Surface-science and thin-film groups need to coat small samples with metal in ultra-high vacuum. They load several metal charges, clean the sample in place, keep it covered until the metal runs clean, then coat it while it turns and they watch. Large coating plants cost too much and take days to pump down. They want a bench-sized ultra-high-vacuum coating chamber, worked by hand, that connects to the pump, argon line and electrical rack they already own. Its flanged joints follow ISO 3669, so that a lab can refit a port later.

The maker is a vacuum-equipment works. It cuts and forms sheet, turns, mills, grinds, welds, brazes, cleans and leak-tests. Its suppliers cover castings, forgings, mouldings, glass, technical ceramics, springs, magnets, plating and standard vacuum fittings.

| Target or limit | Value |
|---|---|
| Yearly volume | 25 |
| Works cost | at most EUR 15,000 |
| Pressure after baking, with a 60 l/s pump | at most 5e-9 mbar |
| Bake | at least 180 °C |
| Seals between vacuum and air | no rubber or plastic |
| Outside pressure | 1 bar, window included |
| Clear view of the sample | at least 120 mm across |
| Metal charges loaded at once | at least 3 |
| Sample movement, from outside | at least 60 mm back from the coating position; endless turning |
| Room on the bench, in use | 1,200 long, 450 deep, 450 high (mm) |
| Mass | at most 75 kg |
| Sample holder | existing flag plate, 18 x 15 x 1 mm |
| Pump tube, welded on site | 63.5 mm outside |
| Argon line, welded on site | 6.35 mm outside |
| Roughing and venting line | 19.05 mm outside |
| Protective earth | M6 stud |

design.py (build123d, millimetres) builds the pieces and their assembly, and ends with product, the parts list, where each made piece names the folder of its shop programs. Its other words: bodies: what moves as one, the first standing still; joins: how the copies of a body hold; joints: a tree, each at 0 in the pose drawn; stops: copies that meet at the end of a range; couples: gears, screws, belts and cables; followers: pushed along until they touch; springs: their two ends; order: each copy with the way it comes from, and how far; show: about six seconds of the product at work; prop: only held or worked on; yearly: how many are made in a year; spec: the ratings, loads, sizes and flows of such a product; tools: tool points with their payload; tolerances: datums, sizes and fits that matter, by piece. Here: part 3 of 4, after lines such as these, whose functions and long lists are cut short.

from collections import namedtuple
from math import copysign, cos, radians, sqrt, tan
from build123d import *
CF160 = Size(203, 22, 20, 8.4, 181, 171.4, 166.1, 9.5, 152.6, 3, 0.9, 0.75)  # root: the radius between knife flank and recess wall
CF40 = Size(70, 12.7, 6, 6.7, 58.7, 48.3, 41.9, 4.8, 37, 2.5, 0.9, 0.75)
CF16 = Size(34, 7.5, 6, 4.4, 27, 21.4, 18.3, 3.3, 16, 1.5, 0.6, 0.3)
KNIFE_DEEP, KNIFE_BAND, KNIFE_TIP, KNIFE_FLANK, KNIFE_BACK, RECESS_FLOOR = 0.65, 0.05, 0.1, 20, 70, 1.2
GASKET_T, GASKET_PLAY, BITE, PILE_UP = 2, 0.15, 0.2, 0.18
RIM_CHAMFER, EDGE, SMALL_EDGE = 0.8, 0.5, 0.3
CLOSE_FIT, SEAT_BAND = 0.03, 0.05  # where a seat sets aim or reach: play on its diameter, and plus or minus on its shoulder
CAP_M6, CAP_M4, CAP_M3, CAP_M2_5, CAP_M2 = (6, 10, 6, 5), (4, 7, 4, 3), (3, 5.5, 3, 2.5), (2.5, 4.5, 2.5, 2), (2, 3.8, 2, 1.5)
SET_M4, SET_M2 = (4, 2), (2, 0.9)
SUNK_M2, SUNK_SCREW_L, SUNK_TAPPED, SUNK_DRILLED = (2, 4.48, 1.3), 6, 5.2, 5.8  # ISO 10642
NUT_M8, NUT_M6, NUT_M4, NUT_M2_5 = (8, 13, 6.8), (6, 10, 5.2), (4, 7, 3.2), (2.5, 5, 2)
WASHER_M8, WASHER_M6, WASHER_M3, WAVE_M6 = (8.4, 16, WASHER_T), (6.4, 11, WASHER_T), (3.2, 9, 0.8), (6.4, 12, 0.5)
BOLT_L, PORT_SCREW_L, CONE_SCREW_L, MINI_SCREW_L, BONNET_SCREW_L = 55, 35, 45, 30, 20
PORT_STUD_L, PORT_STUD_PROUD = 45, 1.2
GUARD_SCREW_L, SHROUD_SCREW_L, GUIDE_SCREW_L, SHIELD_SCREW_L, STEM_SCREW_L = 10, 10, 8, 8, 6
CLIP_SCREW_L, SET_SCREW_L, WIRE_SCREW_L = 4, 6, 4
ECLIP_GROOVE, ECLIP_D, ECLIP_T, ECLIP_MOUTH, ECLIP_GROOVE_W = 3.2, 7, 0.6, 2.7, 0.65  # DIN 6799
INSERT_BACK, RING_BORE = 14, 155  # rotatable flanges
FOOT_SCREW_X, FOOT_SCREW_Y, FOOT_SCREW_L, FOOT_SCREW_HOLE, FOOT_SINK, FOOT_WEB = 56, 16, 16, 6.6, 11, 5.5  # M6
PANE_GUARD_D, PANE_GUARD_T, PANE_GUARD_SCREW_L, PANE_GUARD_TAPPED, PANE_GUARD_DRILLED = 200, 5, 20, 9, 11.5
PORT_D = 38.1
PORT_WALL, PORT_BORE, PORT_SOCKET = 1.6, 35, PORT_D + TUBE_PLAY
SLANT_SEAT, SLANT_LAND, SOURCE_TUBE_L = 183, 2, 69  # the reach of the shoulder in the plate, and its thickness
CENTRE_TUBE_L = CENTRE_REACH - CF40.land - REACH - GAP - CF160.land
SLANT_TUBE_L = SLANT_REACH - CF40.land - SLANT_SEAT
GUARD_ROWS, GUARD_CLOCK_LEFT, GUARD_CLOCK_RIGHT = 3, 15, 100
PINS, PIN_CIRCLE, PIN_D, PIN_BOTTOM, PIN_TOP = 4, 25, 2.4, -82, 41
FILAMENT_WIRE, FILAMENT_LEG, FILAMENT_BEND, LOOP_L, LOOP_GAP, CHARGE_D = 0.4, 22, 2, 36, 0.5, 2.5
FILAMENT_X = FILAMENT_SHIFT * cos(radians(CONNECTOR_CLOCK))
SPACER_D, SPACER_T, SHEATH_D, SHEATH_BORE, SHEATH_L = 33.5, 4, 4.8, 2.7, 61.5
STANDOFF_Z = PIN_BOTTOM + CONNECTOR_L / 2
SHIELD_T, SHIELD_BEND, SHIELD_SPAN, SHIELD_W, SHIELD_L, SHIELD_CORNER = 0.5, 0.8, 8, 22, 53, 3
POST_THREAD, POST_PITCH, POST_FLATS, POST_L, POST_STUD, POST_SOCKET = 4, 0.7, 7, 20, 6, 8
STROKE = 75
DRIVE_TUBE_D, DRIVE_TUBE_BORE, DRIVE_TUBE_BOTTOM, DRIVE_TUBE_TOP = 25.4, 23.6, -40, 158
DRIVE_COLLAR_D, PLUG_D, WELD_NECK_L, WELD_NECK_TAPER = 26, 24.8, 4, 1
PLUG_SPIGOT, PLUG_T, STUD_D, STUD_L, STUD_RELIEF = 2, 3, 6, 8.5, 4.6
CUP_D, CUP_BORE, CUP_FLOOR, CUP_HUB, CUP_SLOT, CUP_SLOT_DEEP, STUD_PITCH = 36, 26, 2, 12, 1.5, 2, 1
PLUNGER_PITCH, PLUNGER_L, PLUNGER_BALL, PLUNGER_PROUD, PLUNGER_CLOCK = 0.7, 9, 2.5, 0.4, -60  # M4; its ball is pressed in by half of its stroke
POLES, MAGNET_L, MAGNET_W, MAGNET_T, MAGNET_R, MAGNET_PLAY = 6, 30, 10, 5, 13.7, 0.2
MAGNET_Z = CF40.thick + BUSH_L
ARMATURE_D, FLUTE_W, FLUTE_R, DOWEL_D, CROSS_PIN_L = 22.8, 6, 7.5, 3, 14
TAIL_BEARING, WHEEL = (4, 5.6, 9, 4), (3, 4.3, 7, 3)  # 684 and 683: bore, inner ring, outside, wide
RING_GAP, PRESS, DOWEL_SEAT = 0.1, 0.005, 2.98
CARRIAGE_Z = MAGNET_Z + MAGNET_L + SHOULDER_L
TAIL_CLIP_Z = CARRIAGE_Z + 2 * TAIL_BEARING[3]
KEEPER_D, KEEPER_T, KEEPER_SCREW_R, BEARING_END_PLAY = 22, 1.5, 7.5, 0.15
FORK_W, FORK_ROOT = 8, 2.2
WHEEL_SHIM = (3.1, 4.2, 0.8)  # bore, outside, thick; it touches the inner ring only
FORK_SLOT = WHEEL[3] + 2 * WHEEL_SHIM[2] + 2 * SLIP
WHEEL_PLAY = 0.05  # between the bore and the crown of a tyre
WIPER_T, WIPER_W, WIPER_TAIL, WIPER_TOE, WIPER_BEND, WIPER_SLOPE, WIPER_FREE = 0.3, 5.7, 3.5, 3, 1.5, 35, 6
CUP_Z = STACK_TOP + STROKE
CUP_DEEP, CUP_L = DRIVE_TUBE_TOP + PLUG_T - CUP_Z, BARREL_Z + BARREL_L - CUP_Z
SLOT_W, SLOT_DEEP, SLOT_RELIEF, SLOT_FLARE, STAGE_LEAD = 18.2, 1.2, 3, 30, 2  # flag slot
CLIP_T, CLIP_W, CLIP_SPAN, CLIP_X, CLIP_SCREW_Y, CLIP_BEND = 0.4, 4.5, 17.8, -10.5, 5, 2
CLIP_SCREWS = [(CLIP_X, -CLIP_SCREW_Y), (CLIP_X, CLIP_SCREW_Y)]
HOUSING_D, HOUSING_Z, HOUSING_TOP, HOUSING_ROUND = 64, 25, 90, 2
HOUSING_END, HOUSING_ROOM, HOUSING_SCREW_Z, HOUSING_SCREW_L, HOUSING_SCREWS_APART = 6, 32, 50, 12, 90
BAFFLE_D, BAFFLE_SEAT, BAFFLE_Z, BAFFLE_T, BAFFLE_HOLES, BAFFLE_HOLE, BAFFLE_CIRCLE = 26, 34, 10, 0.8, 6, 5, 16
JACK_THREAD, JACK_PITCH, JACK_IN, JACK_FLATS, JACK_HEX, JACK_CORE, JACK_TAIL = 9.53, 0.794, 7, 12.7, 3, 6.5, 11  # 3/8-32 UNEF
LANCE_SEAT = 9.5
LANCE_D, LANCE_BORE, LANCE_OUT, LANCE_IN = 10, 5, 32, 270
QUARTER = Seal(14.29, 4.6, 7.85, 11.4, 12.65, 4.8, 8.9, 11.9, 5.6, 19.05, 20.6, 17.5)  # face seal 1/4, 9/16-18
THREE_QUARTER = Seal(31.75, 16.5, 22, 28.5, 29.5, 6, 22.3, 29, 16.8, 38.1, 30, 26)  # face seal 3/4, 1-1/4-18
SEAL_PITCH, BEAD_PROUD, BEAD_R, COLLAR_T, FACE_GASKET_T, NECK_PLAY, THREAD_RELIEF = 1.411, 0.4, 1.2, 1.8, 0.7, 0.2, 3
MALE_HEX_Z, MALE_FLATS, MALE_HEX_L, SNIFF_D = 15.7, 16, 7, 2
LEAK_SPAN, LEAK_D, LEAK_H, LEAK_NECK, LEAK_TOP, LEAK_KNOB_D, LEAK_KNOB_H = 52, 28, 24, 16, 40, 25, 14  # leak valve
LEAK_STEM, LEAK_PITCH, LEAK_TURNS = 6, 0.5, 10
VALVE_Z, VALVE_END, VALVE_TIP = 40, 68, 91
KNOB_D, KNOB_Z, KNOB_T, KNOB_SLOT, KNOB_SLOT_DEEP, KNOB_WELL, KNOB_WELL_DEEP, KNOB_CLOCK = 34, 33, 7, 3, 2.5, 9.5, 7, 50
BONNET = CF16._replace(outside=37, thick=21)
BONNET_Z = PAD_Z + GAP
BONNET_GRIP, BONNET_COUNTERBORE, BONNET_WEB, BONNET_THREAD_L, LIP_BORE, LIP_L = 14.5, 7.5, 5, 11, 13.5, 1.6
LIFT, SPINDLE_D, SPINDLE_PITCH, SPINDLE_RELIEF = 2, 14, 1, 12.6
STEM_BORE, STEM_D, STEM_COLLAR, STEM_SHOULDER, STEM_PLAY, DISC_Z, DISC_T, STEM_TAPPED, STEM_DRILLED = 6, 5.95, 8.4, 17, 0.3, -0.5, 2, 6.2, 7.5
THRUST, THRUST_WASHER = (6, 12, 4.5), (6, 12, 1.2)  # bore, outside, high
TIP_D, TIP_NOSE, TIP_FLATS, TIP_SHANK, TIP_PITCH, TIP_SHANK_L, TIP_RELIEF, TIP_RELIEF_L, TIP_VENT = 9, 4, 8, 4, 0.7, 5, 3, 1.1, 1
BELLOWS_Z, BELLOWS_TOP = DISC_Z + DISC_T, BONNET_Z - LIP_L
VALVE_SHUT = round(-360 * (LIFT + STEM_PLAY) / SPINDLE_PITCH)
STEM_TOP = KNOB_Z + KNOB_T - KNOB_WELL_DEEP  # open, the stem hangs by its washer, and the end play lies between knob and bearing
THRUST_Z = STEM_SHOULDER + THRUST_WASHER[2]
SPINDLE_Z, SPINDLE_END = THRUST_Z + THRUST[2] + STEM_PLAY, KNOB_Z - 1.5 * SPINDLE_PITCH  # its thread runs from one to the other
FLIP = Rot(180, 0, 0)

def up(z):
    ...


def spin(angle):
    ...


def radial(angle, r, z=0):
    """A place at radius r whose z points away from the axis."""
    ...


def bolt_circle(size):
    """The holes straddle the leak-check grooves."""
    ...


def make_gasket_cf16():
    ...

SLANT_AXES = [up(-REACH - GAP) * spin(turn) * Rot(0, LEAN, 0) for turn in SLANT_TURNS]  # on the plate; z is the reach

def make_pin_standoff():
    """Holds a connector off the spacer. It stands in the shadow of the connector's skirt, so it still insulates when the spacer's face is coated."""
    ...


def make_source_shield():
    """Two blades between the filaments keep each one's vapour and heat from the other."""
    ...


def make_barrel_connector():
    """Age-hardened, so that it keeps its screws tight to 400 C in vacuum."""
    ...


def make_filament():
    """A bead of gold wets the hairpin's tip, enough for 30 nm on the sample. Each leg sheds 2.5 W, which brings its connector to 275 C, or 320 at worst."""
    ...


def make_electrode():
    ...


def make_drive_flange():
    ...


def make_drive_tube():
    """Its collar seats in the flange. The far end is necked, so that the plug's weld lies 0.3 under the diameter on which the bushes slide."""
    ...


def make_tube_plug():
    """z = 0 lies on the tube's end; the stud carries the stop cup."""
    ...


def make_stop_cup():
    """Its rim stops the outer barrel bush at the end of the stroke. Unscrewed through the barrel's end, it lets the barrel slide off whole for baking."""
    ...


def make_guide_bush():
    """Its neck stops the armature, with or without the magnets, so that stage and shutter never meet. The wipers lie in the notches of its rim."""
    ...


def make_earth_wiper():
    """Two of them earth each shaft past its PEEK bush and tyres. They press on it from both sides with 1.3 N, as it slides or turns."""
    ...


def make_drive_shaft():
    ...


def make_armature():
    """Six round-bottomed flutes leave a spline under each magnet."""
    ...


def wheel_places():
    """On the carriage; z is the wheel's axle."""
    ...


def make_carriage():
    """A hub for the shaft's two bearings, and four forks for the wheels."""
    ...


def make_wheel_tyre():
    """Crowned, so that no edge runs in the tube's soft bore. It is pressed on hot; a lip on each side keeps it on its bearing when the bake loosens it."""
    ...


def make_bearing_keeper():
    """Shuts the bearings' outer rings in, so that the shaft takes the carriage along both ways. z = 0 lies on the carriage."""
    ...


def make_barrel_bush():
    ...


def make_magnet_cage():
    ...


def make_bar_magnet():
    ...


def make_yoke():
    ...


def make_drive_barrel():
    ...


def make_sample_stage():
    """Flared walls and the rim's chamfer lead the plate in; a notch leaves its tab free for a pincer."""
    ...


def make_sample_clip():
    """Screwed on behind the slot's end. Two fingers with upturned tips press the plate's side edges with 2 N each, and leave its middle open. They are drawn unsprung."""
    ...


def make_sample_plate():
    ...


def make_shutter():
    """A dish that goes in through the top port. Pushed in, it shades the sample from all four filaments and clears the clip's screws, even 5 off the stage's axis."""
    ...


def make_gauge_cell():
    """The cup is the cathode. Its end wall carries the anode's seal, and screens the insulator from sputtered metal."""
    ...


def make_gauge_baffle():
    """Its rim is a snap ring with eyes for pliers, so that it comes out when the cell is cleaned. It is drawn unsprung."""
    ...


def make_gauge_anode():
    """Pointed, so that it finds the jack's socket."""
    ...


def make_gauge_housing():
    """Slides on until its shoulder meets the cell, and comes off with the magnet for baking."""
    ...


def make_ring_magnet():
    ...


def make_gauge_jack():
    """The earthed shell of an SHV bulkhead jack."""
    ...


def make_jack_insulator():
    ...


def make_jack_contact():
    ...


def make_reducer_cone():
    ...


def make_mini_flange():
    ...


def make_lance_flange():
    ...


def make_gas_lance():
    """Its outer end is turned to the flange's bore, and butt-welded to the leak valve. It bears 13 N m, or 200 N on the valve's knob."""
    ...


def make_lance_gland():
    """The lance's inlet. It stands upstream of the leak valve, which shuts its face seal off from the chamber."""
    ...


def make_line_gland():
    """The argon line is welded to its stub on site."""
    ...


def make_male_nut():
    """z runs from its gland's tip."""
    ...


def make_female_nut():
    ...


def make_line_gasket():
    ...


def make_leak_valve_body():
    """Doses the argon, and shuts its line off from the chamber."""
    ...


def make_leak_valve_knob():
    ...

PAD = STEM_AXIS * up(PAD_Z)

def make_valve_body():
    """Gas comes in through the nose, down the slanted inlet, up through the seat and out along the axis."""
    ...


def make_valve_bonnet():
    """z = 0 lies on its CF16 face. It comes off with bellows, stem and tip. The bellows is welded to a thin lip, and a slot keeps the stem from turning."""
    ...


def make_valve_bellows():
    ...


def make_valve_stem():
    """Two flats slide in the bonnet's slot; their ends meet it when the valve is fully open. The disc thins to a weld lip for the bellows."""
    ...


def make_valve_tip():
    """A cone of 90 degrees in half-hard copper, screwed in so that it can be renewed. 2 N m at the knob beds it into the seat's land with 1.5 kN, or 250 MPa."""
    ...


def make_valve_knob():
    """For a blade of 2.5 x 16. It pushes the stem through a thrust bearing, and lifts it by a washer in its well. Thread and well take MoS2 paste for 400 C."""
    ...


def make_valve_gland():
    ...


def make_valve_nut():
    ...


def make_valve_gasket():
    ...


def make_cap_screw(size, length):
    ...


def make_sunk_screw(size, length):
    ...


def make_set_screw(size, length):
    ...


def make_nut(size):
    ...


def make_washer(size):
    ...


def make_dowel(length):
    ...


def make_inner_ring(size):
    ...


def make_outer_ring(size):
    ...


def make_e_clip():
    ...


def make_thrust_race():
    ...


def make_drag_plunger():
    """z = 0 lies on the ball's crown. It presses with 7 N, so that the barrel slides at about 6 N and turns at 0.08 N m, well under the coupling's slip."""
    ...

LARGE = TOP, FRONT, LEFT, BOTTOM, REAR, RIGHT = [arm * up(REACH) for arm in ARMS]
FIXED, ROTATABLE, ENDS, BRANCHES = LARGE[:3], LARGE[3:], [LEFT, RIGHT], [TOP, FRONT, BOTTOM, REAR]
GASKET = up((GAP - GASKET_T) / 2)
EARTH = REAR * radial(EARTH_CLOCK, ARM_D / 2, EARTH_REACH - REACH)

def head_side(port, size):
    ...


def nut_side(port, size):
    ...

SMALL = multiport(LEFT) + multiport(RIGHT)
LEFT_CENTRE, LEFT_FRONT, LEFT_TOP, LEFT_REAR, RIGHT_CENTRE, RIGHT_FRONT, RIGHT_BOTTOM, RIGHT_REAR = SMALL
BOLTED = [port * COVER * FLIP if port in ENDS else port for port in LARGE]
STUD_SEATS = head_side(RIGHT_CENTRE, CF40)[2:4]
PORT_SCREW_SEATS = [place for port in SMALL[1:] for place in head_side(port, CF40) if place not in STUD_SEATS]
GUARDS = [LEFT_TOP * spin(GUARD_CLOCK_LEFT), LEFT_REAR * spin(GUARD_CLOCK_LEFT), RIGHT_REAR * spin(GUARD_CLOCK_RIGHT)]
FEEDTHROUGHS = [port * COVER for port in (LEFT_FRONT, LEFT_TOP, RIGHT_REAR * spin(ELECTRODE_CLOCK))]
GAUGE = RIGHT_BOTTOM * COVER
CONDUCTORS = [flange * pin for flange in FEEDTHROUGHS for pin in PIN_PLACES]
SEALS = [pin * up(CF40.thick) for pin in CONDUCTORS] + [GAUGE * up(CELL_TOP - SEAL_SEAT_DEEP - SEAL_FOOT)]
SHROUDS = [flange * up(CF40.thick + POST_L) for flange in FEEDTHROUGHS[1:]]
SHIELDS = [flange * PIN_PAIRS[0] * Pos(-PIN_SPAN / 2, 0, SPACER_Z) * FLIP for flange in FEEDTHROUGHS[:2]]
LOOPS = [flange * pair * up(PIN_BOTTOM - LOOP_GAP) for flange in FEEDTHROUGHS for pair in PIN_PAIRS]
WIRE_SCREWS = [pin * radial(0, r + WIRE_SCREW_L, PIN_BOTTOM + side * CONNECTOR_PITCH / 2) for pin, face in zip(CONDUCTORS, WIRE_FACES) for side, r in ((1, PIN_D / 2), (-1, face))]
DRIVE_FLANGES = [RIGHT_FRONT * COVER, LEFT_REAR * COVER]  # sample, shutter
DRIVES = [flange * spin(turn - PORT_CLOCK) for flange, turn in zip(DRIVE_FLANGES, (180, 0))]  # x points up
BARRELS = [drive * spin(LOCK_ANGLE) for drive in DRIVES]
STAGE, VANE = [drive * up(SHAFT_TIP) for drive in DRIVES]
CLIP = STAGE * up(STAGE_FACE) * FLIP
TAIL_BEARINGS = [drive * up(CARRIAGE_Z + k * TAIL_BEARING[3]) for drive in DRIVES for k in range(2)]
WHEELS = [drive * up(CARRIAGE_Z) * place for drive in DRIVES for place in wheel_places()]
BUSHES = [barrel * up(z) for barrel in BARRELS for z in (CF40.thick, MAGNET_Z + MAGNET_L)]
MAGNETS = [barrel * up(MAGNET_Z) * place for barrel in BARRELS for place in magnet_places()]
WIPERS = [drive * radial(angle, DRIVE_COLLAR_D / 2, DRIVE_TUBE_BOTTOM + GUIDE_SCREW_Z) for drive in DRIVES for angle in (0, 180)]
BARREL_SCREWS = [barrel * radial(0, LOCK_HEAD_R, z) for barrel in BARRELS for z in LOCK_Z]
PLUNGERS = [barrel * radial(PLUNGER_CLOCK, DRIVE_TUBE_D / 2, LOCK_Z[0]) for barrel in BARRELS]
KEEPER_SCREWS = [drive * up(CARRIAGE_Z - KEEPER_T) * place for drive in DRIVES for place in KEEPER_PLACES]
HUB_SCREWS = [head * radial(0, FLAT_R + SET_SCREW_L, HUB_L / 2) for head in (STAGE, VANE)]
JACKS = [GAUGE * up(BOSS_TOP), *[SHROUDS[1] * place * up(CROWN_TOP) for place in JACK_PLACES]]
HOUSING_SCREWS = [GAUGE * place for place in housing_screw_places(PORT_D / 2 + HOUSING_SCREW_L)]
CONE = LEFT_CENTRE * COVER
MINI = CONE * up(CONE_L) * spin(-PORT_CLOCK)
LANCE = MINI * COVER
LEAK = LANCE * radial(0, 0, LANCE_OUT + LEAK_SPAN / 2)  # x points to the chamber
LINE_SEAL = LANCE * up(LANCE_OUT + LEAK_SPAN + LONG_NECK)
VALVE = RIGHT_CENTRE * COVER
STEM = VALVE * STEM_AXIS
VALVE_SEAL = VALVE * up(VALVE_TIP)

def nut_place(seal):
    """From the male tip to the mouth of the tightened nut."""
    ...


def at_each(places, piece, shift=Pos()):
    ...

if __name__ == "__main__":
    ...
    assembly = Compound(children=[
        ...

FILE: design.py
        *at_each(CONDUCTORS, make_pin_standoff(), up(STANDOFF_Z)),  # Pin standoff
        *at_each(SHIELDS, make_source_shield()),  # Source shield
        *at_each(SHIELDS, make_cap_screw(CAP_M2_5, SHIELD_SCREW_L), up(SHIELD_T)),  # Shield screw
        *at_each(SHIELDS, make_nut(NUT_M2_5), FLIP * up(SPACER_T)),  # Shield nut
        *at_each(CONDUCTORS, make_barrel_connector(), up(PIN_BOTTOM)),  # Barrel connector
        *at_each(WIRE_SCREWS, make_set_screw(SET_M2, WIRE_SCREW_L)),  # Connector screw
        *at_each(LOOPS[:4], make_filament(), Pos(FILAMENT_X, 0)),  # Filament
        *at_each(LOOPS[4:], make_electrode()),  # Electrode

        *at_each(DRIVE_FLANGES, make_drive_flange()),  # Drive flange
        *at_each(BARRELS, make_drive_barrel()),  # Drive barrel
        *at_each(DRIVES, make_drive_tube()),  # Drive tube
        *at_each(DRIVES, make_tube_plug(), up(DRIVE_TUBE_TOP)),  # Tube plug
        *at_each(DRIVES, make_stop_cup(), up(CUP_Z)),  # Stop cup
        *at_each(DRIVES, make_guide_bush(), up(DRIVE_TUBE_BOTTOM)),  # Guide bush
        *at_each(WIPERS, make_earth_wiper()),  # Earth wiper
        *at_each(WIPERS, make_cap_screw(CAP_M2_5, GUIDE_SCREW_L), up(WIPER_T)),  # Guide screw
        *at_each(DRIVES, make_drive_shaft()),  # Drive shaft
        *at_each(DRIVES, make_armature(), up(MAGNET_Z)),  # Armature
        *at_each(DRIVES, make_dowel(CROSS_PIN_L), radial(90, -CROSS_PIN_L / 2, MAGNET_Z + MAGNET_L / 2)),  # Cross pin
        *at_each(DRIVES, make_carriage(), up(CARRIAGE_Z)),  # Carriage
        *at_each(DRIVES, make_bearing_keeper(), up(CARRIAGE_Z)),  # Bearing keeper
        *at_each(KEEPER_SCREWS, make_sunk_screw(SUNK_M2, SUNK_SCREW_L)),  # Keeper screw
        *at_each(TAIL_BEARINGS, make_inner_ring(TAIL_BEARING)),  # Shaft bearing inner
        *at_each(TAIL_BEARINGS, make_outer_ring(TAIL_BEARING)),  # Shaft bearing outer
        *at_each(WHEELS, make_dowel(FORK_W), up(-FORK_W / 2)),  # Wheel pin
        *at_each([wheel * side for wheel in WHEELS for side in (Pos(), FLIP)], make_washer(WHEEL_SHIM), up(WHEEL[3] / 2)),  # Wheel shim
        *at_each(WHEELS, make_inner_ring(WHEEL), up(-WHEEL[3] / 2)),  # Wheel bearing inner
        *at_each(WHEELS, make_outer_ring(WHEEL), up(-WHEEL[3] / 2)),  # Wheel bearing outer
        *at_each(WHEELS, make_wheel_tyre()),  # Wheel tyre
        *at_each(DRIVES, make_e_clip(), up(TAIL_CLIP_Z)),  # Retaining clip
        *at_each(BUSHES, make_barrel_bush()),  # Barrel bush
        *at_each(PLUNGERS, make_drag_plunger()),  # Drag plunger
        *at_each(BARRELS, make_magnet_cage(), up(MAGNET_Z)),  # Magnet cage
        *at_each(MAGNETS, make_bar_magnet()),  # Bar magnet
        *at_each(BARRELS, make_yoke(), up(MAGNET_Z)),  # Yoke
        *at_each(BARREL_SCREWS, make_sunk_screw(SUNK_M2, SUNK_SCREW_L)),  # Barrel screw
        *at_each(HUB_SCREWS, make_set_screw(SET_M4, SET_SCREW_L)),  # Set screw
        STAGE * make_sample_stage(),  # Sample stage-1
        CLIP * make_sample_clip(),  # Sample clip-1
        *at_each([CLIP * Pos(x, y, CLIP_T) for x, y in CLIP_SCREWS], make_cap_screw(CAP_M2, CLIP_SCREW_L)),  # Clip screw
        CLIP * up(-SLOT_DEEP) * make_sample_plate(),  # Sample plate-1
        VANE * make_shutter(),  # Shutter-1

        GAUGE * make_gauge_housing(),  # Gauge housing-1
        GAUGE * make_gauge_cell(),  # Gauge cell-1
        GAUGE * up(BAFFLE_Z) * make_gauge_baffle(),  # Gauge baffle-1
        GAUGE * make_gauge_anode(),  # Gauge anode-1
        GAUGE * up(HOUSING_Z) * make_ring_magnet(),  # Ring magnet-1
        JACKS[0] * make_gauge_jack(),  # Gauge jack-1
        *at_each(JACKS, make_jack_insulator()),  # Jack insulator
        *at_each(JACKS, make_jack_contact()),  # Jack contact
        *at_each(HOUSING_SCREWS, make_set_screw(SET_M4, HOUSING_SCREW_L)),  # Housing screw

        CONE * make_reducer_cone(),  # Reducer cone-1
        MINI * FLIP * make_mini_flange(),  # Mini flange-1
        MINI * GASKET * make_gasket_cf16(),  # Gasket CF16-1
        LANCE * make_lance_flange(),  # Lance flange-1
        *at_each(head_side(MINI, CF16), make_cap_screw(CAP_M4, MINI_SCREW_L)),  # Mini screw
        *at_each(nut_side(MINI, CF16), make_nut(NUT_M4)),  # Mini nut
        LANCE * make_gas_lance(),  # Gas lance-1
        LINE_SEAL * FLIP * make_lance_gland(),  # Lance gland-1
        LINE_SEAL * FLIP * make_male_nut(),  # Male nut-1
        LINE_SEAL * make_line_gasket(),  # Line gasket-1
        LINE_SEAL * up(FACE_GASKET_T) * make_line_gland(),  # Line gland-1
        LINE_SEAL * nut_place(QUARTER) * make_female_nut(),  # Female nut-1
        LEAK * make_leak_valve_body(),  # Leak valve body-1
        LEAK * make_leak_valve_knob(),  # Leak valve knob-1

        VALVE * make_valve_body(),  # Valve body-1
        STEM * up(BONNET_Z) * make_valve_bonnet(),  # Valve bonnet-1
        VALVE * PAD * GASKET * make_gasket_cf16(),  # Gasket CF16-2
        *at_each([STEM * place for place in bolt_circle(BONNET)], make_cap_screw(CAP_M4, BONNET_SCREW_L), up(BONNET_Z + BONNET_GRIP)),  # Bonnet screw
        STEM * spin(KNOB_CLOCK) * make_valve_knob(),  # Valve knob-1
        STEM * make_valve_stem(),  # Valve stem-1
        STEM * up(STEM_SHOULDER) * make_washer(THRUST_WASHER),  # Thrust washer-1
        STEM * up(THRUST_Z) * make_thrust_race(),  # Thrust bearing lower-1
        STEM * up(THRUST_Z + THRUST[2]) * FLIP * make_thrust_race(),  # Thrust bearing upper-1
        STEM * up(STEM_TOP) * make_washer(WASHER_M3),  # Stem washer-1
        STEM * up(STEM_TOP + WASHER_M3[2]) * make_cap_screw(CAP_M3, STEM_SCREW_L),  # Stem screw-1
        STEM * make_valve_tip(),  # Valve tip-1
        STEM * up(BELLOWS_Z) * make_valve_bellows(),  # Valve bellows-1
        VALVE_SEAL * make_valve_gasket(),  # Valve gasket-1
        VALVE_SEAL * up(FACE_GASKET_T) * make_valve_gland(),  # Valve gland-1
        VALVE_SEAL * nut_place(THREE_QUARTER) * make_valve_nut(),  # Valve nut-1
    ])


# ---------------------------------------------------------------- the product

def point(place, x=0, y=0, z=0):
    return [round(v, 4) for v in (place * Pos(x, y, z)).position]


def way(place, x=0, y=0, z=1):
    """A direction of that place, in the product's frame."""
    return [round(v, 6) for v in (place * Pos(x, y, z)).position - place.position]


def copies(name, count, batch=0):
    """The names of one batch of count copies."""
    return [f"{name}-{batch * count + k + 1}" for k in range(count)]


def put(names, place=None, travel=20):
    """A step of the order: it comes in along the z of place, or from the other side if travel is negative."""
    step = {"put": [names] if isinstance(names, str) else names}
    return step if place is None else {**step, "from": way(place, z=1 if travel > 0 else -1), "travel": abs(travel)}


def group(name, *steps):
    return {"group": name, "steps": list(steps)}


def made(name, material="stainless steel 304L", finish="stainless steel", **more):
    return {name: {"folder": name.lower().replace(" ", "_"), "material": material, "finish": finish, **more}}


def thread(male, d, pitch, start, end):
    return {"male": male, "d": d, "pitch": pitch, "from": [0, 0, start], "to": [0, 0, end]}


def knife_tolerance(size, band):
    """Height and finish of the tip. The same finish holds on the flank, and no mark may cross either."""
    return {"at": [0, (size.knife - KNIFE_TIP) / 2, KNIFE_DEEP], "place": band, "ra": 0.8}


def cf_datums(size):
    """A CF face is measured from its front and from the recess wall, which centres the gasket."""
    return [[size.outside / 2 - 2 * EDGE, size.groove_w, 0], [0, size.recess / 2, KNIFE_DEEP / 2]]


def shoulder(d, z, place=Pos()):
    """A face that sets a reach or an end play."""
    return {"at": point(place, y=d / 2, z=z), "place": SEAT_BAND}


def measured_from(d, z, *features):
    return {"general": "ISO 2768-mK", "datums": [[0, d / 2, z]], "features": list(features)}


def cf_tolerances(size, *seats, place=Pos()):
    face, wall = cf_datums(size)
    features = [{"at": wall, "size": "H9"}, knife_tolerance(size, KNIFE_BAND), *seats]
    return {"general": "ISO 2768-mK", "datums": [point(place, *face), point(place, *wall)], "features": [{**one, "at": point(place, *one["at"])} for one in features]}


def rotatable_tolerances():
    """The ring's pocket and the insert's height share the knife's tolerance."""
    face, wall = cf_datums(CF160)
    seat, rim = [0, (RING_BORE + CF160.recess) / 4, INSERT_BACK], [0, (CF160.recess - GASKET_PLAY) / 2, INSERT_BACK / 2]
    return {"Rotatable ring": {"general": "ISO 2768-mK", "datums": [face, wall], "features": [{"at": wall, "size": "H9"}, {"at": seat, "place": KNIFE_BAND / 2}]},
            "Flange insert": {"general": "ISO 2768-mK", "datums": [seat, rim], "features": [{"at": rim, "size": "h9"}, knife_tolerance(CF160, KNIFE_BAND / 2)]}}


def port_tolerances():
    """Square tube ends on square shoulders carry a port's reach and aim from the plate's sealing face to the tube of a drive or the lance."""
    ring_d, drive_d, lance_d = PORT_D - PORT_WALL, (DRIVE_TUBE_D + DRIVE_COLLAR_D) / 2, (LANCE_SEAT + LANCE_D) / 2
    slanted = [one for axis in SLANT_AXES for one in (shoulder(ring_d, SLANT_SEAT, axis), {"at": point(axis, y=PORT_SOCKET / 2, z=SLANT_SEAT + SLANT_LAND), "position": 2 * SEAT_BAND})]
    return {"Multiport plate": cf_tolerances(CF160, shoulder(ring_d, CF160.land), *slanted),
            "Slant tube": measured_from(ring_d, 0, shoulder(ring_d, SLANT_TUBE_L)),
            "Centre tube": measured_from(ring_d, 0, shoulder(ring_d, CENTRE_TUBE_L)),
            "Port flange": cf_tolerances(CF40, shoulder(ring_d, CF40.land)),
            "Drive flange": cf_tolerances(CF40, shoulder(DRIVE_COLLAR_D, RECESS_FLOOR), {"at": [0, (DRIVE_TUBE_D + CLOSE_FIT) / 2, CF40.land], "size": "H7"}),
            "Drive tube": measured_from(drive_d, RECESS_FLOOR, {"at": [0, DRIVE_TUBE_D / 2, CF40.land], "size": "h6"}),
            "Lance flange": cf_tolerances(CF16, {"at": [0, LANCE_SEAT / 2, CF16.land], "size": "H7"}),
            "Gas lance": measured_from(lance_d, RECESS_FLOOR, {"at": [0, (LANCE_SEAT - CLOSE_FIT) / 2, CF16.land], "size": "h7"})}


def knob_tolerances():
    """With the ground washer and the bearing, these two lengths leave the knob 0.2 to 0.6 of end play."""
    well = (STEM_BORE + KNOB_WELL) / 2
    return {"Valve stem": measured_from((STEM_D + CAP_M3[0]) / 2, STEM_TOP, shoulder((STEM_D + STEM_COLLAR) / 2, STEM_SHOULDER, spin(90))),
            "Valve knob": measured_from(well, SPINDLE_Z, shoulder(well, STEM_TOP))}


def carriage_tolerances():
    """The wheels' pins are placed from the bearing seat, within half of the wheels' play."""
    face, seat = [KEEPER_SCREW_R, 0, 0], [TAIL_BEARING[2] / 2, 0, TAIL_BEARING[3]]
    pins = [{"at": point(place, y=DOWEL_SEAT / 2, z=(FORK_W + FORK_SLOT) / 4), "size": "H7", "position": WHEEL_PLAY} for place in wheel_places()]
    return {"general": "ISO 2768-mK", "datums": [face, seat], "features": [{"at": seat, "size": "H7"}, *pins]}


SIDEWAYS = Rot(0, 90, 0)
SHELLS = copies("Centre shell", len(BRANCHES))
ARM_FLANGES = copies("Fixed flange", 3) + copies("Flange insert", 3)
PORT_TUBES = ["Centre tube-1", *copies("Slant tube", 3), "Centre tube-2", *copies("Slant tube", 3, 1)]
SEAL_WALLS = [name for name in copies("Feedthrough flange", 3) for _ in range(PINS)] + ["Gauge cell-1"]
SEAL_PINS = copies("Conductor", 3 * PINS) + ["Gauge anode-1"]
DRIVE_NAMES = ("sample", "shutter")


def arm_tube(port):
    return f"Arm tube-{LARGE.index(port) + 1}"


def weld_cross():
    """The end flanges are welded on a mandrel, which holds them in line within 1, and their distance to 1 either way."""
    return [put(SHELLS[0]), *[put(name, port, 30) for name, port in zip(SHELLS[1:], BRANCHES[1:])],
            *[put(arm_tube(port), port, 30) for port in LARGE], put("Earth stud-1", EARTH, 10),
            *[put(name, port, 30) for name, port in zip(copies("Rotatable ring", 3), ROTATABLE)],
            *[put(name, port, 30) for name, port in zip(ARM_FLANGES, LARGE)]]


def led(names, place, *moves):
    """A step of the order with several moves, given in that place's axes, from its seat outward."""
    return {"put": names, "path": [way(place, *move) for move in moves]}


def close_large(port, cover):
    """What lies behind a flange comes in a quarter at a time, between two of the other arms. The bolts take anti-seize, and 20 N m crosswise."""
    k, count, each = LARGE.index(port), CF160.holes, CF160.holes // 4
    place, quarters = BOLTED[k], range(4 * k, 4 * k + 4)
    if port in ENDS:
        bolts = [put(copies("Flange washer", each, q), place, 5) for q in quarters]
        bolts += [led(copies("Flange bolt", each, q), place * spin(45 + 90 * q), (0, 0, BOLT_L + 1), (40, 0, 0), (0, 0, -25), (100, 0, 0)) for q in quarters]
    else:
        bolts = [put(copies("Flange washer", count, k), place, 5), put(copies("Flange bolt", count, k), place, BOLT_L + 1)]
    return [put(f"Gasket CF160-{k + 1}", port, 10), put(cover, port, 80), *bolts,
            *[put(copies("Flange washer", each, q + 4 * len(LARGE)), place, -12) for q in quarters], *[put(copies("Flange nut", each, q), place, -10) for q in quarters]]

def close_small(port, cover, travel=20):
    """The nuts are held while the screws take anti-seize, and 8 N m crosswise."""
    k, count = SMALL.index(port), CF40.holes
    screws = [f"Port screw-{n}" for n, seat in enumerate(PORT_SCREW_SEATS, 1) if seat in head_side(port, CF40)]
    screws, length = (screws, PORT_SCREW_L) if k else (copies("Cone screw", count), CONE_SCREW_L)
    free = length - 2 * CF40.thick + 1
    steps = [put(f"Gasket CF40-{k + 1}", port, 10), put(cover, port, travel), put(screws, port, length + 1)]
    if port == RIGHT_CENTRE:
        steps += [put(f"{piece}-{n}", seat * SIDEWAYS, 15) for n, seat in enumerate(STUD_SEATS, 1) for piece in ("Stud washer", "Stud nut")]
        steps.append(put(copies("Port stud", len(STUD_SEATS)), port, -PORT_STUD_L))
        free = PORT_STUD_L - 2 * CF40.thick
    for piece in ("Port washer", "Port nut"):
        for n, (name, hole) in enumerate(zip(copies(piece, count, k), bolt_circle(CF40))):
            between_tubes = port in (LEFT_TOP, RIGHT_BOTTOM) and n == 2
            steps.append(led([name], port * hole, (0, 0, -free), (0, 30, 0), (-60, 60, 0)) if between_tubes else put(name, port, -free))
    return steps


def weld_multiport(name, k, *inner_steps):
    """A tie rod holds each tube and flange on their shoulders while they are welded. A gauge rod in each port must then pass within 1 of the chamber's centre."""
    ports = range(4 * k, 4 * k + 4)
    return group(name, put(f"Multiport plate-{k + 1}"), *[put(PORT_TUBES[n], SMALL[n], 30) for n in ports], *[put(f"Port flange-{n + 1}", SMALL[n], 12) for n in ports], *inner_steps)


def braze_seal(n):
    """Sleeve, insulator, cap and pin go through the vacuum furnace by themselves, and are leak-tested before they are welded in."""
    return group(f"seal {n + 1}", put(f"Insulator-{n + 1}"), put(f"Seal sleeve-{n + 1}", SEALS[n], 40), put(f"Pin cap-{n + 1}", SEALS[n], 10), put(SEAL_PINS[n], SEALS[n], 160))


def build_shield(k):
    n = k + 1
    return group(f"shield {n}", put(f"Pin spacer-{n}"), put(f"Source shield-{n}", SHIELDS[k], 5), put(f"Shield screw-{n}", SHIELDS[k], 60), put(f"Shield nut-{n}", SHIELDS[k], -6))


def build_feedthrough(name, k, spacer, loops):
    place, pins = FEEDTHROUGHS[k], range(k * PINS, (k + 1) * PINS)
    return [*[braze_seal(n) for n in pins], group(f"{name} seals", put(f"Feedthrough flange-{k + 1}"), *[put(f"@seal {n + 1}", place, -50) for n in pins]),
            group(name, put(f"@{name} seals"), put(copies("Pin sheath", PINS, k), place, -120), put(spacer, place, -20),
                  put(copies("Pin standoff", PINS, k), place, -60), put(copies("Barrel connector", PINS, k), place, -55), put(loops, place, -45),
                  *[put(copies("Connector screw", 2, n), CONDUCTORS[n] * SIDEWAYS, 6) for n in pins])]


def build_drive(k, *head_steps):
    """The vacuum side: welded tube, shaft with armature and carriage, guide bush and wipers. The shaft's tip must run within 1 of the flange's axis."""
    name, drive, n = DRIVE_NAMES[k], DRIVES[k], k + 1
    tyres = [group(f"wheel {w + 1}", put(f"Wheel tyre-{w + 1}"), put([f"Wheel bearing inner-{w + 1}", f"Wheel bearing outer-{w + 1}"], WHEELS[w], 5),
                   put(f"Wheel shim-{2 * w + 1}", WHEELS[w], 5), put(f"Wheel shim-{2 * w + 2}", WHEELS[w], -5)) for w in range(4 * k, 4 * k + 4)]
    wheels = [step for w in range(4 * k, 4 * k + 4) for step in (put(f"@wheel {w + 1}", WHEELS[w] * SIDEWAYS, 12), put(f"Wheel pin-{w + 1}", WHEELS[w], 18))]
    bearings = [put([f"Shaft bearing inner-{b}", f"Shaft bearing outer-{b}"], drive, 12) for b in (2 * k + 1, 2 * k + 2)]
    return [group(f"{name} tube", put(f"Drive flange-{n}"), put(f"Drive tube-{n}", drive, -165), put(f"Tube plug-{n}", drive, 5)),
            *tyres, group(f"{name} carriage", put(f"Carriage-{n}"), *wheels),
            group(f"{name} shaft", put(f"Drive shaft-{n}"), put(f"Bearing keeper-{n}", drive, 15), *bearings, put(f"Retaining clip-{n}", drive * SIDEWAYS, 8),
                  put(f"@{name} carriage", drive, 12), put(copies("Keeper screw", 2, k), drive, -10),
                  put(f"Armature-{n}", drive, -305), put(f"Cross pin-{n}", drive * radial(90, 0), 20)),
            group(f"{name} drive", put(f"@{name} tube"), put(f"@{name} shaft", drive, -125), put(f"Guide bush-{n}", drive, -230),
                  *[put(f"{piece}-{s + 1}", WIPERS[s], 15) for s in (2 * k, 2 * k + 1) for piece in ("Earth wiper", "Guide screw")], *head_steps)]


def fit_barrel(k):
    """The air side is built on the bench, with the magnets' poles alternating, and goes on and off as one."""
    name, drive, n = DRIVE_NAMES[k], DRIVES[k], k + 1
    magnets = [put(f"Bar magnet-{m + 1}", MAGNETS[m] * SIDEWAYS, 8) for m in range(k * POLES, n * POLES)]
    return [group(f"{name} magnets", put(f"Magnet cage-{n}"), *magnets, put(f"Yoke-{n}", drive, 35)),
            group(f"{name} barrel", put(f"Drive barrel-{n}"), put(f"Stop cup-{n}", drive, -165), put(f"Barrel bush-{2 * k + 2}", drive, -55), put(f"@{name} magnets", drive, -45),
                  put(f"Barrel bush-{2 * k + 1}", drive, -15), put(copies("Barrel screw", 2, k), BARREL_SCREWS[2 * k], 8)),
            put(f"@{name} barrel", drive, 160), put(f"Drag plunger-{n}", PLUNGERS[k], 12)]


def fit_shroud(k, cover):
    return [put(names, SHROUDS[k], 15) for names in (copies("Shroud post", 2, k), cover, copies("Shroud screw", 2, k))]


def fit_jack(k, shell):
    return put([shell, f"Jack insulator-{k + 1}", f"Jack contact-{k + 1}"], JACKS[k], 15)


def fit_guard(k):
    """Two rows of screws are set on the bench; the outer row clamps."""
    rows = [put(copies("Guard screw", 2, GUARD_ROWS * k + row), GUARDS[k] * radial(row * 360 / GUARD_ROWS, 0), 6) for row in range(GUARD_ROWS)]
    return [group(f"guard {k + 1}", put(f"Guard-{k + 1}"), *rows[1:]), put(f"@guard {k + 1}", GUARDS[k], 200), rows[0]]


def drive_bodies(k, head):
    name, n = DRIVE_NAMES[k], k + 1
    rotor = [f"{piece}-{n}" for piece in ("Drive shaft", "Armature", "Cross pin", "Retaining clip", "Drive barrel", "Magnet cage", "Yoke", "Drag plunger", "Set screw")]
    rotor += [copy for piece in ("Shaft bearing inner", "Barrel bush", "Barrel screw") for copy in copies(piece, 2, k)]
    return {f"{name} carriage": [f"Carriage-{n}", f"Bearing keeper-{n}", *copies("Keeper screw", 2, k), *copies("Shaft bearing outer", 2, k),
                                 *copies("Wheel pin", 4, k), *copies("Wheel shim", 8, k), *copies("Wheel bearing inner", 4, k)],
            f"{name} rotor": [*rotor, *copies("Bar magnet", POLES, k), *head]}


def drive_joints(k):
    name, drive = DRIVE_NAMES[k], DRIVES[k]
    common = {"at": point(drive, z=CARRIAGE_Z + TAIL_BEARING[3]), "axis": way(drive), "holds_by": [f"Drag plunger-{k + 1}", f"Drive tube-{k + 1}"]}
    return [{"name": f"{name} slide", "type": "slide", "on": "chamber", "moves": f"{name} carriage", "range": [0, STROKE], **common},
            {"name": f"{name} turn", "type": "hinge", "on": f"{name} carriage", "moves": f"{name} rotor", **common},
            *[{"name": f"wheel {w + 1}", "type": "hinge", "on": f"{name} carriage", "moves": f"wheel {w + 1}", "at": point(WHEELS[w]), "axis": way(WHEELS[w])} for w in range(4 * k, 4 * k + 4)]]


def drive_joins(k):
    n = k + 1
    return [[f"Drive tube-{n}", f"Drive flange-{n}", "weld"], [f"Tube plug-{n}", f"Drive tube-{n}", "weld"],  # by laser, which leaves the honed bore round
            [f"Cross pin-{n}", f"Armature-{n}", "press"],
            *[[copy, f"Drive shaft-{n}", "press"] for copy in copies("Shaft bearing inner", 2, k)],
            *[[copy, f"Carriage-{n}", "press"] for copy in copies("Wheel pin", 4, k)],
            *[[tyre, race, "press"] for tyre, race in zip(copies("Wheel tyre", 4, k), copies("Wheel bearing outer", 4, k))],
            [f"Bar magnet-{k * POLES + 1}", f"Armature-{n}", "magnet"]]  # all six pull on the splines through the tube's wall, and none touches them


BAKED = "#a39370 stainless steel"  # bead-blasted, and straw-tinted by baking
GAS = {"material": "stainless steel 316L"}
ALUMINIUM = {"material": "aluminium 6061-T6", "finish": "aluminium"}
ALUMINA = {"material": "ceramic Al2O3", "finish": "white ceramic"}
PEEK = {"material": "PEEK", "finish": "beige plastic"}
COPPER = {"material": "copper OFHC", "finish": "copper"}
STAINLESS = {"material": "stainless steel 304", "finish": "stainless steel"}
DARK = {"material": "stainless steel 304", "finish": "blackened steel"}
SMALL_WASHER = {"bought": "small washer ISO 7092, 6.4 x 11 x 1.6", "grams": 0.8, **STAINLESS}
SHV = {"bought": "SHV bulkhead jack 5 kV with rear socket contact"}  # the rack's cable plugs in here
SHV_SHELL = {**SHV, "material": "brass C360", "finish": "nickel", "grams": 7.5, "threads": [thread(True, JACK_THREAD, JACK_PITCH, 0, -JACK_IN)]}
DRY = {"material": "stainless steel 440C", "finish": "stainless steel"}
THRUST_RACE = {"bought": "thrust ball bearing F6-12M, 6 x 12 x 4.5", "grams": 1.1, **DRY}
LEAK_VALVE = {"bought": "all-metal leak valve with heavy-wall 3/8 weld stubs, tight to 1e-10 and open to 50 mbar l/s, bakeable", "finish": "stainless steel", **GAS}

# Supplies, fuses and the pressure interlock stand in a separate rack; their lines end at the front pins, the shroud and the three jacks.
#   Heating, 3 V 9 A DC, one filament at a time: Conductor-1/2, 3/4, 5/6, 7/8 -> barrel connectors -> Filament-1 to 4.
#   Glow discharge, +500 V 20 mA DC in 0.1 mbar of argon: Discharge jack-1 -> Conductor-9 -> Electrode-1, or jack-2 -> Conductor-12 -> Electrode-2;
#     back through the gas, the earthed wall, the posts, the cover and the jack's shell. Sample and shutter are cathodes like the wall:
#     plate -> stage -> shaft -> Earth wipers -> drive tube and flange.
#   Gauge, 3 kV 0.2 mA DC: jack's centre -> anode; back through cell, housing screws, housing and the jack's shell.
#   Protective earth, 6 mm2: Earth stud-1 -> cross; each cover is bonded through its copper gasket and its bolts.
# The rear blank has yet to take the capacitance gauge for roughing, discharge and venting, which feeds the interlock, and a burst disc for 0.5 bar.
product = {
    "name": "UHV six-way cross chamber with CF multiport flanges",
    "yearly": 25,
    "pieces": {
        **made("Centre shell", finish=BAKED), **made("Arm tube", finish=BAKED), **made("Earth stud"),
        **made("Fixed flange"), **made("Flange insert"), **made("Rotatable ring"), **made("Blank flange"), **made("Base flange"), **made("Foot"), **made("Reducer flange"), **made("Viewport flange"),
        **made("Window sleeve", "nickel alloy Kovar"),
        **made("Window", "borosilicate glass 3.3", "clear"),  # ordered as sealing borosilicate 7056 or 8250, which matches Kovar and is worked like this grade
        **made("Window guard", "polycarbonate", "clear"),
        **made("Gasket CF160", **COPPER, set=True), **made("Gasket CF40", **COPPER, set=True), **made("Gasket CF16", **COPPER, set=True),
        **made("Multiport plate"), **made("Centre tube"), **made("Slant tube"), **made("Source tube"), **made("Port flange"), **made("Guard", **ALUMINIUM),
        **made("Feedthrough flange"), **made("Seal sleeve", "nickel alloy Kovar"), **made("Insulator", **ALUMINA),
        **made("Pin cap", **COPPER), **made("Conductor", **COPPER), **made("Barrel connector", "beryllium copper", "copper"), **made("Electrode"),
        **made("Pin sheath", **ALUMINA), **made("Pin standoff", **ALUMINA), **made("Jack cover", **ALUMINIUM),
        **made("Pin spacer", "ceramic machinable", "white ceramic"), **made("Source shield", "tantalum", "steel"),
        **made("Drive flange"), **made("Drive tube", **GAS), **made("Drive shaft", **GAS),
        **made("Tube plug", **GAS, threads=[thread(True, STUD_D, STUD_PITCH, PLUG_T + CUP_FLOOR, PLUG_T + STUD_L)]),
        **made("Stop cup", "brass C360", "brass", threads=[thread(False, STUD_D, STUD_PITCH, CUP_DEEP, CUP_L)]),
        **made("Guide bush", **PEEK), **made("Barrel bush", **PEEK), **made("Pin shroud", **PEEK), **made("Wheel tyre", **PEEK),
        **made("Armature", "stainless steel 430"), **made("Yoke", "mild steel S235", "nickel"), **made("Carriage"), **made("Bearing keeper"),
        **made("Magnet cage", **ALUMINIUM), **made("Drive barrel", **ALUMINIUM),
        **made("Sample stage", **GAS), **made("Shutter", **GAS), **made("Sample clip", "stainless spring steel 301", flexible=True),
        **made("Earth wiper", "stainless spring steel 301", "gold", flexible=True),
        **made("Gauge cell"), **made("Gauge baffle", "stainless spring steel 301", flexible=True), **made("Gauge anode", "molybdenum"),
        **made("Gauge housing", "aluminium 6061-T6", "#15151a anodised aluminium"),
        **made("Reducer cone"), **made("Mini flange"), **made("Lance flange"), **made("Gas lance", **GAS), **made("Lance gland", **GAS), **made("Line gland", **GAS),
        **made("Male nut", **GAS, threads=[thread(True, QUARTER.thread, SEAL_PITCH, QUARTER.back, MALE_HEX_Z - THREAD_RELIEF)]),
        **made("Female nut", **GAS, threads=[thread(False, QUARTER.thread, SEAL_PITCH, 0, QUARTER.nut_deep - THREAD_RELIEF)]),
        **made("Valve body", **GAS, threads=[thread(True, THREE_QUARTER.thread, SEAL_PITCH, VALVE_END + THREAD_RELIEF, VALVE_TIP - THREE_QUARTER.back)]),
        **made("Valve nut", **GAS, threads=[thread(False, THREE_QUARTER.thread, SEAL_PITCH, 0, THREE_QUARTER.nut_deep - THREAD_RELIEF)]),
        **made("Valve bonnet", **GAS, threads=[thread(False, SPINDLE_D, SPINDLE_PITCH, BONNET.thick - BONNET_THREAD_L, BONNET.thick)]),
        **made("Valve knob", "bronze CuAl10", "nickel", threads=[thread(True, SPINDLE_D, SPINDLE_PITCH, SPINDLE_Z, SPINDLE_END)]),
        **made("Valve stem", **GAS, threads=[thread(False, TIP_SHANK, TIP_PITCH, DISC_Z, DISC_Z + STEM_TAPPED)]),
        **made("Valve tip", **COPPER, threads=[thread(True, TIP_SHANK, TIP_PITCH, DISC_Z + TIP_RELIEF_L, DISC_Z + TIP_SHANK_L)]),
        **made("Valve bellows", **GAS), **made("Valve gland", **GAS),
        "Flange bolt": {"bought": f"ISO4017 M8x{BOLT_L}", **STAINLESS},
        "Flange nut": {"bought": "ISO4032 M8", **STAINLESS},
        "Flange washer": {"bought": "ISO7089 M8", **STAINLESS},
        "Foot screw": {"bought": f"ISO4762 M6x{FOOT_SCREW_L}", **STAINLESS},
        "Window guard screw": {"bought": f"ISO4762 M4x{PANE_GUARD_SCREW_L}", **STAINLESS},
        "Port screw": {"bought": f"ISO4762 M6x{PORT_SCREW_L}", **DARK},
        "Cone screw": {"bought": f"ISO4762 M6x{CONE_SCREW_L}", **DARK},
        "Port stud": {"bought": f"ROD M6x{PORT_STUD_L}", **DARK},
        "Stud nut": {"bought": "ISO4032 M6", **DARK},
        "Stud washer": SMALL_WASHER,
        "Port nut": {"bought": "ISO4032 M6", **STAINLESS},
        "Port washer": SMALL_WASHER,
        "Earth nut": {"bought": "ISO4032 M6", **STAINLESS},
        "Earth washer": SMALL_WASHER,
        "Earth lock washer": {"bought": "DIN137 M6", "material": "stainless spring steel 301", "finish": "stainless steel"},
        "Mini screw": {"bought": f"ISO4762 M4x{MINI_SCREW_L}", **DARK},
        "Mini nut": {"bought": "ISO4032 M4", **DARK},
        "Guard screw": {"bought": f"ISO4762 M4x{GUARD_SCREW_L}", **DARK},
        "Shroud screw": {"bought": f"ISO4762 M4x{SHROUD_SCREW_L}", **DARK},
        "Shroud post": {"bought": f"hexagon spacer M4 x {POST_L}, male-female", "grams": 6.5, **STAINLESS,
                        "threads": [thread(True, POST_THREAD, POST_PITCH, 0, -POST_STUD), thread(False, POST_THREAD, POST_PITCH, POST_L, POST_L - POST_SOCKET)]},
        "Guide screw": {"bought": f"ISO4762 M2.5x{GUIDE_SCREW_L}", **STAINLESS},
        "Shield screw": {"bought": f"ISO4762 M2.5x{SHIELD_SCREW_L}", **STAINLESS},
        "Shield nut": {"bought": "ISO4032 M2.5", **STAINLESS},
        "Bonnet screw": {"bought": f"ISO4762 M4x{BONNET_SCREW_L}", **STAINLESS},
        "Stem screw": {"bought": f"ISO4762 M3x{STEM_SCREW_L}", **STAINLESS},  # set with thread lock for 230 C, since the knob turns under its washer
        "Stem washer": {"bought": "large washer ISO 7093, 3.2 x 9 x 0.8", "grams": 0.35, **STAINLESS},
        "Thrust washer": {"bought": "ground support washer DIN 988, 6 x 12 x 1.2", "grams": 0.8, **STAINLESS},
        "Thrust bearing lower": THRUST_RACE,
        "Thrust bearing upper": THRUST_RACE,
        "Leak valve body": {**LEAK_VALVE, "grams": 150, "threads": [thread(False, LEAK_STEM, LEAK_PITCH, LEAK_H / 2, LEAK_TOP)]},
        "Leak valve knob": {**LEAK_VALVE, "grams": 60, "threads": [thread(True, LEAK_STEM, LEAK_PITCH, LEAK_H / 2, LEAK_TOP)]},
        "Wheel shim": {"bought": "bearing shim washer 3.1 x 4.2 x 0.8", "grams": 0.04, **STAINLESS},
        "Clip screw": {"bought": f"ISO4762 M2x{CLIP_SCREW_L}", **STAINLESS},
        "Connector screw": {"bought": f"ISO4026 M2x{WIRE_SCREW_L}", **STAINLESS},
        "Barrel screw": {"bought": f"ISO10642 M2x{SUNK_SCREW_L}", **STAINLESS},
        "Keeper screw": {"bought": f"ISO10642 M2x{SUNK_SCREW_L}", **STAINLESS},
        "Set screw": {"bought": f"ISO4026 M4x{SET_SCREW_L}", **STAINLESS},
        "Housing screw": {"bought": f"ISO4026 M4x{HOUSING_SCREW_L}", **STAINLESS},
        "Cross pin": {"bought": f"ISO2338 {DOWEL_D}x{CROSS_PIN_L}", **STAINLESS},  # all pins are m6
        "Wheel pin": {"bought": f"ISO2338 {DOWEL_D}x{FORK_W}", **STAINLESS},
        "Retaining clip": {"bought": f"DIN6799 {ECLIP_GROOVE}", "material": "stainless spring steel 301", "finish": "stainless steel"},
        "Shaft bearing inner": {"bought": "BEARING 684", **DRY},  # all bearings are shielded and dry-lubricated, with C5 play
        "Shaft bearing outer": {"bought": "BEARING 684", **DRY},
        "Wheel bearing inner": {"bought": "BEARING 683", **DRY},
        "Wheel bearing outer": {"bought": "BEARING 683", **DRY},
        "Drag plunger": {"bought": f"spring plunger M4 x {PLUNGER_L} with a POM ball, 4 to 10 N", "grams": 0.6, **STAINLESS,
                         "threads": [thread(True, SET_M4[0], PLUNGER_PITCH, PLUNGER_PROUD + PLUNGER_L, PLUNGER_PROUD)]},
        "Bar magnet": {"bought": f"NdFeB N42 bar magnet {MAGNET_L} x {MAGNET_W} x {MAGNET_T}", "material": "magnet NdFeB", "finish": "nickel", "grams": 11.4},
        "Ring magnet": {"bought": "SmCo ring magnet 56 x 39 x 20", "material": "magnet SmCo", "finish": "nickel", "grams": 210},
        "Filament": {"bought": f"tungsten hairpin filament, wire {FILAMENT_WIRE}, 2 V 18 W, wetted with a bead of gold", "material": "tungsten", "finish": "steel", "grams": 0.34},
        "Gauge jack": SHV_SHELL,
        "Discharge jack": SHV_SHELL,
        "Jack insulator": {**SHV, "material": "PTFE", "finish": "white plastic", "grams": 0.7},
        "Jack contact": {**SHV, "material": "beryllium copper", "finish": "gold", "grams": 1},
        "Line gasket": {"bought": "face seal gasket 1/4", "material": "nickel alloy 200", "finish": "nickel", "grams": 0.5},
        "Valve gasket": {"bought": "face seal gasket 3/4", "material": "nickel alloy 200", "finish": "nickel", "grams": 2.7},
        "Sample plate": {"bought": "flag sample plate 18 x 15 x 1", "material": "molybdenum", "finish": "steel", "grams": 3, "prop": True},
    },
    "bodies": {
        "chamber": [],
        **drive_bodies(0, ["Sample stage-1", "Sample clip-1", "Sample plate-1", *copies("Clip screw", 2)]),
        **drive_bodies(1, ["Shutter-1"]),
        **{f"wheel {w + 1}": [f"Wheel bearing outer-{w + 1}", f"Wheel tyre-{w + 1}"] for w in range(len(WHEELS))},
        "valve knob": ["Valve knob-1"],
        "valve stem": ["Valve stem-1", "Valve tip-1", "Thrust washer-1", "Thrust bearing lower-1", "Thrust bearing upper-1", "Stem washer-1", "Stem screw-1"],
        "leak valve knob": ["Leak valve knob-1"],
    },
    "joins": [
        # TIG under argon, from the vacuum side or with full penetration
        *[[SHELLS[k - 1], shell, "weld"] for k, shell in enumerate(SHELLS)],
        *[[arm_tube(port), shell, "weld"] for shell, branch in zip(SHELLS, BRANCHES) for port in (branch, *ENDS)],
        *[[flange, tube, "weld"] for flange, tube in zip(ARM_FLANGES, copies("Arm tube", 6))],
        *[[tube, f"Multiport plate-{k // 4 + 1}", "weld"] for k, tube in enumerate(PORT_TUBES)],
        *[[flange, tube, "weld"] for flange, tube in zip(copies("Port flange", 11), PORT_TUBES + ["Reducer cone-1", "Valve body-1", "Gauge cell-1"])],
        ["Mini flange-1", "Reducer cone-1", "weld"], ["Gas lance-1", "Lance flange-1", "weld"],
        ["Leak valve body-1", "Gas lance-1", "weld"], ["Lance gland-1", "Leak valve body-1", "weld"],  # orbital butt welds, with the valve open and purged
        *[[tube, "Multiport plate-1", "weld"] for tube in copies("Source tube", 2)],  # three tacks each, so that the seat stays vented
        # TIG on the outside
        ["Earth stud-1", arm_tube(REAR), "weld"],
        # by laser, thin lip to thin lip; the bellows' weld to the stem's disc joins two bodies, and stands under "springs"
        ["Valve bellows-1", "Valve bonnet-1", "weld"], ["Window sleeve-1", "Viewport flange-1", "weld"],
        *[[f"Seal sleeve-{n}", wall, "weld"] for n, wall in enumerate(SEAL_WALLS, 1)],  # through the whole foot
        # in the furnace
        ["Window-1", "Window sleeve-1", "weld"],  # the glass is fused to the decarburised and oxidised sleeve, annealed and polished again
        *[[a, b, "braze"] for n, pin in enumerate(SEAL_PINS, 1) for a, b in ((f"Insulator-{n}", f"Seal sleeve-{n}"), (f"Pin cap-{n}", f"Insulator-{n}"), (pin, f"Pin cap-{n}"))],
        ["Ring magnet-1", "Gauge housing-1", "glue"], ["Gauge baffle-1", "Gauge cell-1", "snap"],
        *drive_joins(0), *drive_joins(1),
    ],
    "joints": [
        *drive_joints(0), *drive_joints(1),
        {"name": "valve", "type": "screw", "on": "chamber", "moves": "valve knob", "at": point(STEM, z=SPINDLE_Z), "axis": way(STEM), "pitch": SPINDLE_PITCH,
         "range": [VALVE_SHUT, 0]},
        {"name": "stem lift", "type": "slide", "on": "chamber", "moves": "valve stem", "at": point(STEM, z=BONNET_Z + BONNET_WEB), "axis": way(STEM), "range": [-LIFT, 0]},
        {"name": "leak valve", "type": "screw", "on": "chamber", "moves": "leak valve knob", "at": point(LEAK, z=LEAK_TOP), "axis": way(LEAK), "pitch": LEAK_PITCH,
         "range": [0, 360 * LEAK_TURNS]},
    ],
    "stops": [
        *[{"joint": f"{name} slide", "at": 0, "between": [f"Barrel bush-{2 * k + 1}", f"Drive flange-{k + 1}"]} for k, name in enumerate(DRIVE_NAMES)],
        *[{"joint": f"{name} slide", "at": STROKE, "between": [f"Barrel bush-{2 * k + 2}", f"Stop cup-{k + 1}"]} for k, name in enumerate(DRIVE_NAMES)],
        {"joint": "stem lift", "at": 0, "between": ["Valve stem-1", "Valve bonnet-1"]},
        {"joint": "stem lift", "at": -LIFT, "between": ["Valve tip-1", "Valve body-1"]},
        {"joint": "valve", "at": 0, "between": ["Valve knob-1", "Stem washer-1"]},
        {"joint": "valve", "at": VALVE_SHUT, "between": ["Valve knob-1", "Thrust bearing upper-1"]},
    ],
    "couples": [{"follows": f"wheel {w + 1}", "drive": f"{DRIVE_NAMES[w // 4]} slide", "between": [f"Wheel tyre-{w + 1}", f"Drive tube-{w // 4 + 1}"], "friction": True}
                for w in range(len(WHEELS))],
    # The air presses the stem in with 11 N, so that it hangs on the knob by its washer until it meets the seat
    "followers": [{"joint": "stem lift", "between": ["Stem washer-1", "Valve knob-1"], "toward": -1}],
    # The bellows is a seal and returns nothing: the knob moves the stem both ways
    "springs": [{"copy": "Valve bellows-1", "from": ["valve stem", point(STEM, z=BELLOWS_Z)], "to": ["chamber", point(STEM, z=BELLOWS_TOP)]}],
